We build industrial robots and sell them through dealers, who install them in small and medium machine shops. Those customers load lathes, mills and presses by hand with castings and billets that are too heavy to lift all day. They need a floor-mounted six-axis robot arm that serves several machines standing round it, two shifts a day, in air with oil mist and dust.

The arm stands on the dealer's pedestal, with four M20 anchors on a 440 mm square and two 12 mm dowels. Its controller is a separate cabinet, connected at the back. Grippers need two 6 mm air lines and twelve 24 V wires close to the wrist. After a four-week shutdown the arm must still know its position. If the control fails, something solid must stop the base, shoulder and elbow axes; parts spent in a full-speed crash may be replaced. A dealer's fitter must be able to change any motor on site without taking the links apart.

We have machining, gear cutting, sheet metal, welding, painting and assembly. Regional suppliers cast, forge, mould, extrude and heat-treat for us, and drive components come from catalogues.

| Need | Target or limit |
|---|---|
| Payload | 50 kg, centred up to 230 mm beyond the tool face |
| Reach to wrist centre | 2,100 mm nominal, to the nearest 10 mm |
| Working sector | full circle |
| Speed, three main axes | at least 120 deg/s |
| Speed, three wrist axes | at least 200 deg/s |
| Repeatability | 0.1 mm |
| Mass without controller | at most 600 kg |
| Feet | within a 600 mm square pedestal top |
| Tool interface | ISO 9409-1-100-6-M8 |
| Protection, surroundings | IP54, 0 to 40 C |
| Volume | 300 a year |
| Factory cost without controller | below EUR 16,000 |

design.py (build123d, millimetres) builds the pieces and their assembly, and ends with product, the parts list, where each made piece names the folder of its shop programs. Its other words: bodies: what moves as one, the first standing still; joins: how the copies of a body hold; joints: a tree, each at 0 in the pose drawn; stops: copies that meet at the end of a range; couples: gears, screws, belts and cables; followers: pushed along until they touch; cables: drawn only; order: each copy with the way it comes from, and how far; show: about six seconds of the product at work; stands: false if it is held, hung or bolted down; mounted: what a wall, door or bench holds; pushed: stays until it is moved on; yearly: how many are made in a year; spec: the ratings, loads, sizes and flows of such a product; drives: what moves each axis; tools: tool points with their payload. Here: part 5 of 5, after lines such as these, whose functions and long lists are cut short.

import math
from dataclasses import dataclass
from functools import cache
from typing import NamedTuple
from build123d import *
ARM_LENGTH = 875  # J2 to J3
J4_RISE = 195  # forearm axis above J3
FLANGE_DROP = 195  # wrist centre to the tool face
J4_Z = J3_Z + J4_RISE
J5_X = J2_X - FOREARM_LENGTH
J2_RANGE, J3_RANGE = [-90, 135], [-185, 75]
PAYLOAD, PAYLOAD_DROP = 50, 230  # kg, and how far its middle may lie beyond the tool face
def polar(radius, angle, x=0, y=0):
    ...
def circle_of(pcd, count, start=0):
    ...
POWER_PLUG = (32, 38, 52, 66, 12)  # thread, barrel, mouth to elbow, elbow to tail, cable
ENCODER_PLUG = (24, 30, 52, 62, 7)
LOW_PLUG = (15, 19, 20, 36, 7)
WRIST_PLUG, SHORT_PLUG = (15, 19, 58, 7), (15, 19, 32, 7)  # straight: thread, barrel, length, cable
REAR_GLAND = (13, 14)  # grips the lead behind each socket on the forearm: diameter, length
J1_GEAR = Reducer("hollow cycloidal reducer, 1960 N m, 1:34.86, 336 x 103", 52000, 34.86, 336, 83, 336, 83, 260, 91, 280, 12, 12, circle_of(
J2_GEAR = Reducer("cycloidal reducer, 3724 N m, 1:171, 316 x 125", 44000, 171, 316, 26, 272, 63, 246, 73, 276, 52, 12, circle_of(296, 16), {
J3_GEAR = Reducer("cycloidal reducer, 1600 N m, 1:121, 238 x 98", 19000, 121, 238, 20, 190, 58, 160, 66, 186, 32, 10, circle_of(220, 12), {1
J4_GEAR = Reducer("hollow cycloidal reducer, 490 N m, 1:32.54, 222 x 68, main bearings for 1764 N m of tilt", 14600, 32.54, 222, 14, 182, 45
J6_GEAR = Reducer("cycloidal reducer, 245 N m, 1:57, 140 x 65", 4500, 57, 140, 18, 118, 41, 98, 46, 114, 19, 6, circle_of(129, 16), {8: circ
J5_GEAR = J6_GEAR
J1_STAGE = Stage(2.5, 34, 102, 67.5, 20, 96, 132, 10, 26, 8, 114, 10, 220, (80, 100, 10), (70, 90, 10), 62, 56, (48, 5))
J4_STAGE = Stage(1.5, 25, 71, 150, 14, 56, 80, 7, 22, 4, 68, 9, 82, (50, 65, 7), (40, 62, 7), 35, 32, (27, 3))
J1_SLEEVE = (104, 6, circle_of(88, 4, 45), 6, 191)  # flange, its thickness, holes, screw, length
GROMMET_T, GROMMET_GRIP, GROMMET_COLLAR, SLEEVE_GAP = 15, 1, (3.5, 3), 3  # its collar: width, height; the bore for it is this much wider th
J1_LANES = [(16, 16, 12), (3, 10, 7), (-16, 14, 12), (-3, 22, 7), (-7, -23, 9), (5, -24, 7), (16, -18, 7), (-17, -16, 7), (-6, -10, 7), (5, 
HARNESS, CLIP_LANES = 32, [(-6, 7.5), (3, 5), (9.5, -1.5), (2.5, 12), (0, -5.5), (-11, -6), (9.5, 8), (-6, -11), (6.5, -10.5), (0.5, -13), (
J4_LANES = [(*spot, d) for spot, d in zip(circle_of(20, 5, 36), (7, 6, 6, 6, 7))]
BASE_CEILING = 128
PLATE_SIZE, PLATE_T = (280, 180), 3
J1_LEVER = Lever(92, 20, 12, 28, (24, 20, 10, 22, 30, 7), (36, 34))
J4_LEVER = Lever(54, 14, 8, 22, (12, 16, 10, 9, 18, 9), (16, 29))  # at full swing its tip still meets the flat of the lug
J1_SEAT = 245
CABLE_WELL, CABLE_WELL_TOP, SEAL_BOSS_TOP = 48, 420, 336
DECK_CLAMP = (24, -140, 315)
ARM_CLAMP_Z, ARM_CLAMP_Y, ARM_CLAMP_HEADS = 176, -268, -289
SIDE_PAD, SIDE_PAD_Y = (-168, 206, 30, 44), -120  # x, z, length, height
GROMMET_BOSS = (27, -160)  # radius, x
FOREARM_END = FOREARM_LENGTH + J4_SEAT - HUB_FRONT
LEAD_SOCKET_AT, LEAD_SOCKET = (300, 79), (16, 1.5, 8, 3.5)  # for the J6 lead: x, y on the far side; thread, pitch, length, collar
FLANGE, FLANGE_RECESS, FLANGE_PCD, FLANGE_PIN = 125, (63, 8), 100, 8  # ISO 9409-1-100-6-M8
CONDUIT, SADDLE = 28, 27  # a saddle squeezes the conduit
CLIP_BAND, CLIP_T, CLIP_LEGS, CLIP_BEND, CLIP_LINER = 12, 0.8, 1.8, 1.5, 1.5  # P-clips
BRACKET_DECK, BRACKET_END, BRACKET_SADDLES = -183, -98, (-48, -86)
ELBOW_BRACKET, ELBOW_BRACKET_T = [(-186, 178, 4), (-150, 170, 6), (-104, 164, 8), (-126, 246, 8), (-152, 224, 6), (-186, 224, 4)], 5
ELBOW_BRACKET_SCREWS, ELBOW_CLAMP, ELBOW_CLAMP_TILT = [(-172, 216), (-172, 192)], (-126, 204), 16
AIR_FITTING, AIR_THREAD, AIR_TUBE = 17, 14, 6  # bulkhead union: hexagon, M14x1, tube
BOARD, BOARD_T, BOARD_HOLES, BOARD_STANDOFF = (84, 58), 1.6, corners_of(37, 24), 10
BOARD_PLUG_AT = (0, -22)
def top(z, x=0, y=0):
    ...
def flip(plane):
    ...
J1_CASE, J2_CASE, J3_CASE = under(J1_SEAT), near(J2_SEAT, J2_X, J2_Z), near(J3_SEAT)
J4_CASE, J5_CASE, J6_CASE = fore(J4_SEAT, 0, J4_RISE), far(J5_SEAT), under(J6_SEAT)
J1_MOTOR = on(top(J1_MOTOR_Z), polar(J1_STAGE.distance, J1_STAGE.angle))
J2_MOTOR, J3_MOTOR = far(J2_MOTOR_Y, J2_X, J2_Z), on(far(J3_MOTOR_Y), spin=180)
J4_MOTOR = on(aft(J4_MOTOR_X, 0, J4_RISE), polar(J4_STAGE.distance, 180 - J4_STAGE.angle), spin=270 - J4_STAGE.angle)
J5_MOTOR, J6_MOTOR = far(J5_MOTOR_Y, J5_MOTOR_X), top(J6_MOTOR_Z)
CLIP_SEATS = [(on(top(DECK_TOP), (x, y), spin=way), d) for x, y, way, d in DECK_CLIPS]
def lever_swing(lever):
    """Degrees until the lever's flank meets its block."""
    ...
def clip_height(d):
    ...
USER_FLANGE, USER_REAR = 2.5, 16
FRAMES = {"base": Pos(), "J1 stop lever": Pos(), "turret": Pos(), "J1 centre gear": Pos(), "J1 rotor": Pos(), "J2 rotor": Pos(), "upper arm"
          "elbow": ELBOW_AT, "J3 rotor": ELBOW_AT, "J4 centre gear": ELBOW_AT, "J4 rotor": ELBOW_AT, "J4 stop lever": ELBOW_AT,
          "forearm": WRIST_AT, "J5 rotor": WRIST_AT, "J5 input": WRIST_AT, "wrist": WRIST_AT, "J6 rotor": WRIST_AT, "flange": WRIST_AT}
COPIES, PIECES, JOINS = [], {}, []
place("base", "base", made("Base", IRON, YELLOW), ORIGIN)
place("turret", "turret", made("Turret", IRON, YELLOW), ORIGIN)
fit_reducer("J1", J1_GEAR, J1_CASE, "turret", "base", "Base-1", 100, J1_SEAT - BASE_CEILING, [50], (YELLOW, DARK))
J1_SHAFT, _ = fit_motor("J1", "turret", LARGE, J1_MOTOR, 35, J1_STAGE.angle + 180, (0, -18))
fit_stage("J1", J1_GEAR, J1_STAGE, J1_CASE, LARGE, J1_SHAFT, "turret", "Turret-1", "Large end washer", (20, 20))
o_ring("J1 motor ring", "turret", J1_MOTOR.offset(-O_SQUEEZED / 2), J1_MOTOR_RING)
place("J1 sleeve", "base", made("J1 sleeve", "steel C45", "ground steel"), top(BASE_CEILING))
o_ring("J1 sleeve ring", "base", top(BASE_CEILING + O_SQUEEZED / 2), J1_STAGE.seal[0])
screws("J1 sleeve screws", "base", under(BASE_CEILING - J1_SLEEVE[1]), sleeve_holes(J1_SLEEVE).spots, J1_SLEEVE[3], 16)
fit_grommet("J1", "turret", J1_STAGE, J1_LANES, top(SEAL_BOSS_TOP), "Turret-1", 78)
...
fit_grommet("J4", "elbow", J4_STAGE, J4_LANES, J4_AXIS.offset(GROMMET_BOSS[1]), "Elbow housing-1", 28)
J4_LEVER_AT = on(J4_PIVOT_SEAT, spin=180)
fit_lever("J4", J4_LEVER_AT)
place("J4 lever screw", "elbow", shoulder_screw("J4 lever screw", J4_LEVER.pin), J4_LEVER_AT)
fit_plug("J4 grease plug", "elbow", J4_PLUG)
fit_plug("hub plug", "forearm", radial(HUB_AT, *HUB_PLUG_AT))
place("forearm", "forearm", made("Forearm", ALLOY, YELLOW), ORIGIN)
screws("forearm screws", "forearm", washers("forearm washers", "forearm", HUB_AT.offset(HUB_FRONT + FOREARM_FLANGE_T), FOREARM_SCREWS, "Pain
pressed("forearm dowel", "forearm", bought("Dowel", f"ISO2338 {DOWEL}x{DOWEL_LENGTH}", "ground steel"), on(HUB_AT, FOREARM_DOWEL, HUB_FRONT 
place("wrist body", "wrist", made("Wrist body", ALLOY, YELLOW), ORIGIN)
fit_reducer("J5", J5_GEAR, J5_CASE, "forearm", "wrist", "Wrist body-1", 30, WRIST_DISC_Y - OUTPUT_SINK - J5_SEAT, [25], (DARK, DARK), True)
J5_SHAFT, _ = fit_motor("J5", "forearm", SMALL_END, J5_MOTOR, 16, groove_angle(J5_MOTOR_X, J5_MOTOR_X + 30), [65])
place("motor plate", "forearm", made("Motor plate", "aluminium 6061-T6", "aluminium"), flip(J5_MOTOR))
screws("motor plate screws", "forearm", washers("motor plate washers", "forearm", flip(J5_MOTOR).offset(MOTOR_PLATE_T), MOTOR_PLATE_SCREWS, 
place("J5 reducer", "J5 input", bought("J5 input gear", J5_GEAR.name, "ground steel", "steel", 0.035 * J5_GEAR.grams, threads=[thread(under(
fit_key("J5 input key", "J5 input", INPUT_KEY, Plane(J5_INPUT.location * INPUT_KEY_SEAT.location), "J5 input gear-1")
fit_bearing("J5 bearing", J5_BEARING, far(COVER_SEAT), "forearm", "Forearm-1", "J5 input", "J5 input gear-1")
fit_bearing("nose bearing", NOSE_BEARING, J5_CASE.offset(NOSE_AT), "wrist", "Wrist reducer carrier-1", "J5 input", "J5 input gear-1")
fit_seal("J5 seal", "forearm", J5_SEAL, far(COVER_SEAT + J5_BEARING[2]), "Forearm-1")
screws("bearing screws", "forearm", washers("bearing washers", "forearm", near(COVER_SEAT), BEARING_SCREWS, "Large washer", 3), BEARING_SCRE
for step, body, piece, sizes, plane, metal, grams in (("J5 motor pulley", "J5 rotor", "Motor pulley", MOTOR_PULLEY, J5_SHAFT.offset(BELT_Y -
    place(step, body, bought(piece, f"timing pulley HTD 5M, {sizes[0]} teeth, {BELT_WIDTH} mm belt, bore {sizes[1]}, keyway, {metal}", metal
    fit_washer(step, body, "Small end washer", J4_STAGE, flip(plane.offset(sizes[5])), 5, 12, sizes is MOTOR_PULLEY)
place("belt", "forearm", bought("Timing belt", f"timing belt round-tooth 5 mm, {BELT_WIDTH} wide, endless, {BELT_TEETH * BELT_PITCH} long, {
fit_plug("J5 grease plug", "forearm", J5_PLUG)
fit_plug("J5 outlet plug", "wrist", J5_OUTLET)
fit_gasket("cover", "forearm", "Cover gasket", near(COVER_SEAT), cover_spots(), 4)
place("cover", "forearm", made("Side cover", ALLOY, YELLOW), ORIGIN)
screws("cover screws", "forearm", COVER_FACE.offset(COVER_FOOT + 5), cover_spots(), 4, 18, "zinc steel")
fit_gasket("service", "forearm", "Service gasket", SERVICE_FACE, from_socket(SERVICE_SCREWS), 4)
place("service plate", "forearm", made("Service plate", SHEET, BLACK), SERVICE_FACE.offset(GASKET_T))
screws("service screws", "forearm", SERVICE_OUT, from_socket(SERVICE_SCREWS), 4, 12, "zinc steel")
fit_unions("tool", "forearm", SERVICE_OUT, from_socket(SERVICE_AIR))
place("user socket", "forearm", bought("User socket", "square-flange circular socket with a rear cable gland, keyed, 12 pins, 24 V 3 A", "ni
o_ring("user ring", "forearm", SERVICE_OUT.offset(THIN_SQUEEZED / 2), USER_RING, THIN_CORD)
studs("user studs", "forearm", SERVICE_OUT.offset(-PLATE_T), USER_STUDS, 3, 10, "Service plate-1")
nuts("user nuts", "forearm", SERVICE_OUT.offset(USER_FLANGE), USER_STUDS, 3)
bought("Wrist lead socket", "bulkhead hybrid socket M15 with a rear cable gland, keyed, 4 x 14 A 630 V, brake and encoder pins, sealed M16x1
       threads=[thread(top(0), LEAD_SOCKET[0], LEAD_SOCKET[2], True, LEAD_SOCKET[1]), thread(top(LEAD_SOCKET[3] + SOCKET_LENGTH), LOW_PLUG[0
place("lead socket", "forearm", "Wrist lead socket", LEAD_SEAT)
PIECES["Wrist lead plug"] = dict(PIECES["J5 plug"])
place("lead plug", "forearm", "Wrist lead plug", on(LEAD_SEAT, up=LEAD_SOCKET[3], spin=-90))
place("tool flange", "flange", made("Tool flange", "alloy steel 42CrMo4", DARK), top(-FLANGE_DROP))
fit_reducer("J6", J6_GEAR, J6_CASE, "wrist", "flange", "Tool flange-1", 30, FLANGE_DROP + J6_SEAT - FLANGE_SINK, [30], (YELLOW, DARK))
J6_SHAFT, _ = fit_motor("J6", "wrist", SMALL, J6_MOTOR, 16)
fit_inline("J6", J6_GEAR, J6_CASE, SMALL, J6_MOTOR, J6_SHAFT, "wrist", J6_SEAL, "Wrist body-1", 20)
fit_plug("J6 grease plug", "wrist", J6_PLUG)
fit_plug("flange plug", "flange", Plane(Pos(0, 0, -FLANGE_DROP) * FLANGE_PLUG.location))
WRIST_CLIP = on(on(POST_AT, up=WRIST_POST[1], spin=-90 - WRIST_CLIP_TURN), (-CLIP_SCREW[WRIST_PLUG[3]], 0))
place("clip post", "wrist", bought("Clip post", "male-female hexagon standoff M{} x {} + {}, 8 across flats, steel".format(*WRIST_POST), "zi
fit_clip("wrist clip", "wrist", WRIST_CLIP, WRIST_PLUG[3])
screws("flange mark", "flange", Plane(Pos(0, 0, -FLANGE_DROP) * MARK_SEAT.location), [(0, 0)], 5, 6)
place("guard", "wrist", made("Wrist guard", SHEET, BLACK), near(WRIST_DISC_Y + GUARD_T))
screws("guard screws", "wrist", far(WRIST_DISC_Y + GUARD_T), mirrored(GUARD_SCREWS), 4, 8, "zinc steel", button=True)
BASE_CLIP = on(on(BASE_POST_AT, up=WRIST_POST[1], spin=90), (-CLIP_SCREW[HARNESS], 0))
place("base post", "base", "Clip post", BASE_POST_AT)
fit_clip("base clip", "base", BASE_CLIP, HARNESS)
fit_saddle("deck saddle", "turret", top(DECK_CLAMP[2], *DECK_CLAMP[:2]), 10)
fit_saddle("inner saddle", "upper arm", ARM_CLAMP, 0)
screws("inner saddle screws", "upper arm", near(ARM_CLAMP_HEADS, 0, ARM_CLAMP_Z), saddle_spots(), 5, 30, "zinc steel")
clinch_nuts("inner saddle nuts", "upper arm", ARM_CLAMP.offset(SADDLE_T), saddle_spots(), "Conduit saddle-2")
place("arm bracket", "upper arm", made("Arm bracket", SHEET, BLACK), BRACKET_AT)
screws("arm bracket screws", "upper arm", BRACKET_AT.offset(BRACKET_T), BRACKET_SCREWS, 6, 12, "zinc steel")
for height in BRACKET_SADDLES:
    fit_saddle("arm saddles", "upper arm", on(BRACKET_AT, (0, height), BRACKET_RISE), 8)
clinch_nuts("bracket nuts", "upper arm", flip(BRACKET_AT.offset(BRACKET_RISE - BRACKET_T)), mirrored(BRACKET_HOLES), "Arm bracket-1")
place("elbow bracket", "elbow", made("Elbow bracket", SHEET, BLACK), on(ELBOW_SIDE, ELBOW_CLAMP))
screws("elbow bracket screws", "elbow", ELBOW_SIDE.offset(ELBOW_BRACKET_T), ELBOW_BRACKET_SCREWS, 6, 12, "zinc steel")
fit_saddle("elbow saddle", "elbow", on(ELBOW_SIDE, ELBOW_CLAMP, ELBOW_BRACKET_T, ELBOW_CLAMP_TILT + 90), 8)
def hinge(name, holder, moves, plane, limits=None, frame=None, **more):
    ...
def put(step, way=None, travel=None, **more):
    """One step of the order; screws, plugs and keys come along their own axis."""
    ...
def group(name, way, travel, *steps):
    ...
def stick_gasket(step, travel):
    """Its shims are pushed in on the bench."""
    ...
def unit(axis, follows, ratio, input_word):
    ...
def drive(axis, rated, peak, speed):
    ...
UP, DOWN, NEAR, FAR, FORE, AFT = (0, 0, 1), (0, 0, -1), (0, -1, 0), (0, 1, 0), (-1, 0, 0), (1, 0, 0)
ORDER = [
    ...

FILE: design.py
    *group("battery cover", AFT, 50, put("battery cover"), put("board studs", AFT, 20), put("standoffs", None, 20),
           *group("board", FORE, 30, put("board"), put("holders", None, 20)), put("board screws", None, 30), put("cells", FORE, 30)), put("battery nuts", None, 20),
    put("base post", None, 140), put("base clip", None, 110), put("base clip screws", None, 110),
    *stick_gasket("floor", 30), put("floor plate", None, 30), put("floor screws", None, 30),
]


# ---------------------------------------------------------------- harness
def at(body, *points):
    """Points in a link's frame, each with the way that the cable runs there if that is given."""
    return [(body, (FRAMES[body] * Pos(*point[:3])).position, Vector(*point[3]) if len(point) > 3 else None) for point in points]


def into(name, spot, way):
    """Where a cable enters a plug, a socket or a union."""
    copy = next(copy for copy in COPIES if copy.name == name)
    point = copy.plane.from_local_coords(spot)
    return [(copy.body, point, copy.plane.from_local_coords(Vector(*spot) + Vector(*way)) - point)]


def angled(name, plug):
    return into(name, (0, -plug[3], plug[2]), (0, 1, 0))


def straight(name, plug):
    return into(name, (0, 0, plug[2]), DOWN)


def clipped(body, seat, d, way, lane=(0, 0)):
    """Through a P-clip, along or against its y."""
    return at(body, *((*seat.from_local_coords((lane[0], way * off, clip_height(d) + lane[1])), seat.y_dir * way) for off in (-CLIP_BAND, CLIP_BAND)))


def cable(d, *runs, finish="black rubber"):
    points = [point for run in runs for point in run]
    through = []
    for k, (body, point, way) in enumerate(points):
        way = way or (points[min(k + 1, len(points) - 1)][1] - point).normalized() + (point - points[max(k - 1, 0)][1]).normalized()
        through.append([body, [round(v, 2) for v in point], [round(v, 3) for v in way.normalized()]])
    return {"d": d, "finish": finish, "through": through}


def from_cabinet(socket, pin, way, high):
    """From a rear socket to the clip, with slack for the plate to come off; then in a loop round the base, loose up the J1 sleeve, and through one way of the turret's grommet."""
    start, (x, y, _), foot = into(socket, (pin, 0, -20 if "union" in socket else -PLATE_T - 18), DOWN), way, BASE_CEILING - J1_SLEEVE[1]
    _, side, level = start[0][1]
    slack = at("base", (235, y - math.copysign(60, side), (level + high) / 2, FORE), (135, y - 40, high + 20)) + clipped("base", BASE_CLIP, HARNESS, 1, CLIP_LANES[J1_LANES.index(way)])
    loop = at("base", (x - 74, y - 96, high, FORE), (x - 122, y - 48, high, FAR), (x - 74, y, high, AFT), (x - 50, y, high, AFT), (x, y, foot - 2, UP))
    return start + slack + loop + at("turret", (x, y, SEAL_BOSS_TOP - GROMMET_T, UP), (x, y, SEAL_BOSS_TOP + GROMMET_COLLAR[1] + 1, UP))


def to_conduit(way, lane):
    """Over from the sleeve's mouth, through the window and into the conduit."""
    x, y, _ = way
    return at("turret", (x + 6, y - 40, 386 + y / 2, NEAR), (CONDUIT_MOUTH[0] + lane[0], CONDUIT_MOUTH[1], CONDUIT_MOUTH[2] + lane[1], (0, -0.85, -0.5)))


def from_conduit(lane):
    return at("elbow", (CONDUIT_END, LANES[lane][0], J4_RISE + LANES[lane][1], FORE))


def through_j4(way, lane):
    """Through one way of the elbow's grommet, and loose along the sleeve into the forearm."""
    (y, z, _), mouth = J4_LANES[way], GROMMET_BOSS[1]
    return from_conduit(lane) + at("elbow", *((x, y, J4_RISE + z, FORE) for x in (mouth + GROMMET_COLLAR[1] + 1, mouth - GROMMET_T))) + at("forearm", (FOREARM_END - 20, y, z, FORE))


CONDUIT_MOUTH, CONDUIT_END, AXIS_OUT = (DECK_CLAMP[0], DECK_CLAMP[1] + 36, DECK_CLAMP[2] + 24), -100, SADDLE / 2
LEAD_D, AIR = WRIST_PLUG[3], "#2b6cc4 plastic"
# The conduit is a smooth polyurethane sleeve, 28 x 25, zipped shut round the finished harness, whose plugs pass the two steel sleeves one by one before the split grommets go in.
LANES = [(0, 0), *circle_of(17.4, 7, 330)]
# Each lead of the upper harness: socket, pin, lane in the conduit.
UPPER_LEADS = [("Power socket-1", -45, 0), ("Signal socket-1", -24, 1), ("Power socket-1", -27, 7), ("Power socket-1", -9, 2),
               ("Power socket-1", 9, 6), ("Signal socket-1", -12, 4), ("Air union-1", 0, 3), ("Air union-2", 0, 5)]

# Supply, from the controller's cabinet (5 kVA), which holds the main switch and fuses, the six drives with their current limits, and the two-channel stop circuit; a stop cuts the drives and drops the brakes.
#   380 V servo power, power socket: J1 and J2 11 A rated, 28 A peak, 4 x 2.5 mm2; J3 7 A, 18 A peak, 4 x 1.5 mm2; J4, J5 and J6 2.5 A, 7 A peak, 4 x 0.5 mm2; one drive each.
#   24 V, 5 A, power socket: six brakes, a pair of cores in each motor's power lead, one fused brake output each.
#   5 V, 1.5 A, signal socket: six absolute encoders, RS-485 to each drive; J1 to J3 by leads of their own, J4 to J6 in their hybrid leads, which fork behind the two sockets
#   3.6 V, 1 mA, backup board: two lithium cells, each behind a fuse and a diode, to the encoders' battery pins, by way of the signal socket.
#   24 V, 3 A, signal socket: twelve user lines to the socket on the forearm. Two 6 mm air lines run beside them.
#   Earth: from the power socket to a stud on the rear plate, from a second stud to the base, and by a core of each power lead to its motor and the link that carries it.
CABLES = [
    cable(POWER_PLUG[4], from_cabinet("Power socket-1", 45, J1_LANES[0], 52), at("turret", (58, 30, 388), (122, 48, 338)), clipped("turret", *CLIP_SEATS[0], -1), at("turret", (238, 76, 346), (247, 140, 410)), angled("Power plug-1", POWER_PLUG)),
    cable(ENCODER_PLUG[4], from_cabinet("Signal socket-1", 12, J1_LANES[1], 62), at("turret", (40, 24, 402), (124, 30, 332)), clipped("turret", *CLIP_SEATS[1], -1), at("turret", (222, 38, 344), (204, 90, 430), (183, 130, 520)), angled("Encoder plug-1", ENCODER_PLUG)),
    cable(POWER_PLUG[4], from_cabinet("Power socket-1", 27, J1_LANES[2], 40), at("turret", (-28, 46, 386), (-52, 118, 344)), clipped("turret", *CLIP_SEATS[2], -1), at("turret", (-44, 262, 344), (-22, 292, 410)), angled("Power plug-2", POWER_PLUG)),
    cable(ENCODER_PLUG[4], from_cabinet("Signal socket-1", 0, J1_LANES[3], 50), at("turret", (-14, 46, 400), (-66, 92, 356)), clipped("turret", *CLIP_SEATS[3], -1), at("turret", (-72, 226, 338), (-78, 296, 348), (-80, 362, 394)), angled("Encoder plug-2", ENCODER_PLUG)),
    *(cable(way[2], from_cabinet(socket, pin, way, 48 + way[0]), to_conduit(way, LANES[lane]), finish=AIR if "union" in socket else "black rubber") for (socket, pin, lane), way in zip(UPPER_LEADS, J1_LANES[4:])),

    # The conduit bows out from the shoulder with the slack that J2 takes up.
    cable(CONDUIT, at("turret", (*CONDUIT_MOUTH, (0, -0.85, -0.5)), (*DECK_CLAMP[:2], DECK_CLAMP[2] + AXIS_OUT, NEAR), (0, -216, 340), (-65, -307, 401)),
          at("upper arm", (25, -281, 4), (0, ARM_CLAMP_Y + AXIS_OUT, ARM_CLAMP_Z, UP), (0, -215, 480), *((0, BRACKET_DECK - AXIS_OUT, ARM_LENGTH + height, UP) for height in BRACKET_SADDLES[::-1]), (-4, -204, ARM_LENGTH + 14)),
          at("elbow", (-56, -220, 62), (-138, -218, 97), (-190, -196, 136), (-180, -156, 182), (ELBOW_CLAMP[0], SIDE_PAD_Y - ELBOW_BRACKET_T - AXIS_OUT, ELBOW_CLAMP[1], (polar(1, ELBOW_CLAMP_TILT)[0], 0, polar(1, ELBOW_CLAMP_TILT)[1])),
             (-72, -114, 214), (-6, -56, 203, FAR), (-48, -4, 197), (CONDUIT_END, 0, J4_RISE, FORE))),
    cable(J1_LANES[4][2], from_conduit(0), at("elbow", (-134, 40, 178), (-126, 110, 166), (-114, 190, 130)), angled("Power plug-3", POWER_PLUG)),
    cable(ENCODER_PLUG[4], from_conduit(1), at("elbow", (-124, 34, 176), (-108, 120, 168), (-112, 240, 130)), angled("Encoder plug-3", ENCODER_PLUG)),
    cable(LEAD_D, from_conduit(7), at("elbow", (-140, 12, 176), (-100, 46, 162, AFT), (0, 70, 166), (46, 70, 196, UP)), straight("J4 plug-1", SHORT_PLUG)),
    # The J5 lead has slack for the motor to come out with its plug on.
    cable(LEAD_D, through_j4(0, 2), at("forearm", (590, 38, 36), (500, -34, 40), (410, 30, 46), (330, 44, 34)), angled("J5 plug-1", LOW_PLUG)),
    cable(LEAD_D, through_j4(4, 6), at("forearm", (540, -20, -34), (420, -10, -30), (330, 4, -10)), into("Wrist lead socket-1", (0, 0, -LEAD_SOCKET[2] - REAR_GLAND[1]), UP)),
    # Outside the forearm the J6 lead is a short one of its own, in a polyurethane jacket and plugged at both ends.
    cable(LEAD_D, into("Wrist lead plug-1", (0, -LOW_PLUG[3], LOW_PLUG[2]), (0, -1, 0)), at("forearm", (150, 120, -3), (58, 156, -7)),
          at("wrist", (-4, 120, -9)), clipped("wrist", WRIST_CLIP, LEAD_D, 1), at("wrist", (67, 29, -3), (113, 43, 35), (118, 18, 62)), straight("J6 plug-1", WRIST_PLUG)),
    cable(J4_LANES[2][2], through_j4(2, 4), at("forearm", (560, 34, 0), (450, 36, 2), (394, -44, 0)), into("User socket-1", (0, 0, -USER_REAR - REAR_GLAND[1]), UP)),
    *(cable(AIR_TUBE, through_j4(2 - side, 4 - side), at("forearm", (540, 10, side * 30), (410, 0, side * 18), (346, -52, side * 13)), into(f"Air union-{k}", (0, 0, -20), UP), finish=AIR) for k, side in ((3, 1), (4, -1))),
    cable(4, into("Backup board-1", (*BOARD_PLUG_AT, BOARD_T + 6), UP), at("base", (310, 84, 112), (270, 50, 100), (296, 0, 128)), into("Signal socket-1", (24, 0, -PLATE_T - 18), UP), finish="#c0281e plastic"),
    cable(4, into("Earth terminal-2", (20, 0, 2.8), (1, 0, 0)), at("base", (346, 28, 84), (328, 16, 80)), into("Power socket-1", (52, 9, -PLATE_T - 18), UP), finish="#8bb52a plastic"),
    cable(4, into("Earth terminal-3", (20, 0, 2.8), (1, 0, 0)), at("base", (338, 54, 76), (290, 84, 50), (230, 72, 96), (170, 56, 92)), into("Earth terminal-1", (20, 0, 2.8), (-1, 0, 0)), finish="#8bb52a plastic"),
]

J1_SWING, J4_SWING = round(lever_swing(J1_LEVER), 1), round(lever_swing(J4_LEVER), 1)
J5_BENT = 90

product = {
    "name": "Six-axis industrial robot",
    "yearly": 300,
    "pieces": PIECES,
    "bodies": {body: [copy.name for copy in COPIES if copy.body == body] for body in FRAMES},
    "joins": JOINS,
    "joints": [
        hinge("J1", "base", "turret", top(J1_SEAT), [-180, 180]),
        hinge("J2", "turret", "upper arm", J2_CASE, J2_RANGE),
        hinge("J3", "upper arm", "elbow", J3_CASE, J3_RANGE, "elbow"),
        hinge("J4", "elbow", "forearm", J4_CASE, [-180, 180]),
        hinge("J5", "forearm", "wrist", flip(J5_CASE), [-130 - J5_BENT, 130 - J5_BENT]),
        hinge("J6", "wrist", "flange", J6_CASE, [-360, 360]),
        hinge("J1 centre gear", "turret", "J1 centre gear", top(J1_SEAT)), hinge("J1 rotor", "turret", "J1 rotor", J1_MOTOR),
        hinge("J2 rotor", "turret", "J2 rotor", flip(J2_MOTOR)), hinge("J3 rotor", "elbow", "J3 rotor", flip(J3_MOTOR)),
        hinge("J4 centre gear", "elbow", "J4 centre gear", J4_CASE), hinge("J4 rotor", "elbow", "J4 rotor", flip(J4_MOTOR)),
        hinge("J5 input", "forearm", "J5 input", flip(J5_CASE)), hinge("J5 rotor", "forearm", "J5 rotor", flip(J5_MOTOR)),
        hinge("J6 rotor", "wrist", "J6 rotor", flip(J6_MOTOR)),
        hinge("J1 stop lever", "base", "J1 stop lever", J1_LEVER_AT, [-J1_SWING, J1_SWING]), hinge("J4 stop lever", "elbow", "J4 stop lever", J4_LEVER_AT, [-J4_SWING, J4_SWING]),
    ],
    # The controller keeps each axis in its range. Beyond it, J1 and J4 drive their levers against the blocks 2 and 4 degrees on, and J2 and J3 meet their buffers within 2.
    # These stops hold the weight and the drive's peak; after a crash at speed, peg and buffers are renewed.
    "stops": [{"joint": f"{axis} stop lever", "at": side * swing, "between": [f"{axis} stop lever-1", block]} for axis, swing, block in (("J1", J1_SWING, "Base-1"), ("J4", J4_SWING, "Elbow housing-1")) for side in (1, -1)],
    "followers": [{"joint": "J1 stop lever", "between": ["J1 stop lever-1", "Stop peg-1"], "pushed": True}, {"joint": "J4 stop lever", "between": ["J4 stop lever-1", "Forearm hub-1"], "pushed": True}],
    "couples": [
        unit("J1", "J1 centre gear", J1_GEAR.ratio, "centre"), {"follows": "J1 rotor", "drive": "J1 centre gear", "ratio": -J1_STAGE.gear_teeth / J1_STAGE.pinion_teeth, "between": ["J1 pinion-1", "J1 gear-1"]},
        unit("J2", "J2 rotor", J2_GEAR.ratio, "input"), unit("J3", "J3 rotor", -J3_GEAR.ratio, "input"),
        unit("J4", "J4 centre gear", -J4_GEAR.ratio, "centre"), {"follows": "J4 rotor", "drive": "J4 centre gear", "ratio": -J4_STAGE.gear_teeth / J4_STAGE.pinion_teeth, "between": ["J4 pinion-1", "J4 gear-1"]},
        unit("J5", "J5 input", J5_GEAR.ratio, "input"), {"follows": "J5 rotor", "drive": "J5 input", "between": ["Motor pulley-1", "Input pulley-1"], "belt": "Timing belt-1"},
        unit("J6", "J6 rotor", J6_GEAR.ratio, "input"),
    ],
    # Rated: the motor's rated torque through its gearing at 85%, or the reducer's rating where that is less. Peak: the drive's current limit.
    "drives": [drive("J1", 1960, 4500, 175), drive("J2", 3480, 7500, 135), drive("J3", 1470, 3200, 170), drive("J4", 250, 560, 240), drive("J5", 245, 560, 245), drive("J6", 155, 330, 350)],
    "tools": [{"on": "Tool flange-1", "at": [J5_X, 0, J4_Z - FLANGE_DROP], "payload_kg": PAYLOAD}],
    "cables": CABLES,
    "order": ORDER,
    "show": [
        {"move": {"J1": -35, "J2": 40, "J3": 12, "J5": -52, "J6": 45}, "seconds": 1.2},
        {"move": {"J2": 5, "J3": -10, "J5": 5}, "seconds": 0.8},
        {"move": {"J1": 150, "J4": 90, "J5": -60, "J6": -180}, "seconds": 1.6},
        {"move": {"J2": 35, "J3": -45, "J4": 0, "J5": -80, "J6": 180}, "seconds": 1.2},
        {"move": {"J1": 0, "J2": 0, "J3": 0, "J5": 0, "J6": 0}, "seconds": 1.4},
    ],
    "stands": False,
    "mounted": ["Base-1"],
    "spec": {"grams": 540000, "ip": 54, "mates": [["Tool flange-1", f"PCD {FLANGE_PCD}"]],
             "loads": [{"on": "Tool flange-1", "newtons": 10 * PAYLOAD, "way": list(way), "at": [J5_X, 0, J4_Z - FLANGE_DROP - PAYLOAD_DROP]} for way in (DOWN, FAR)]},
}
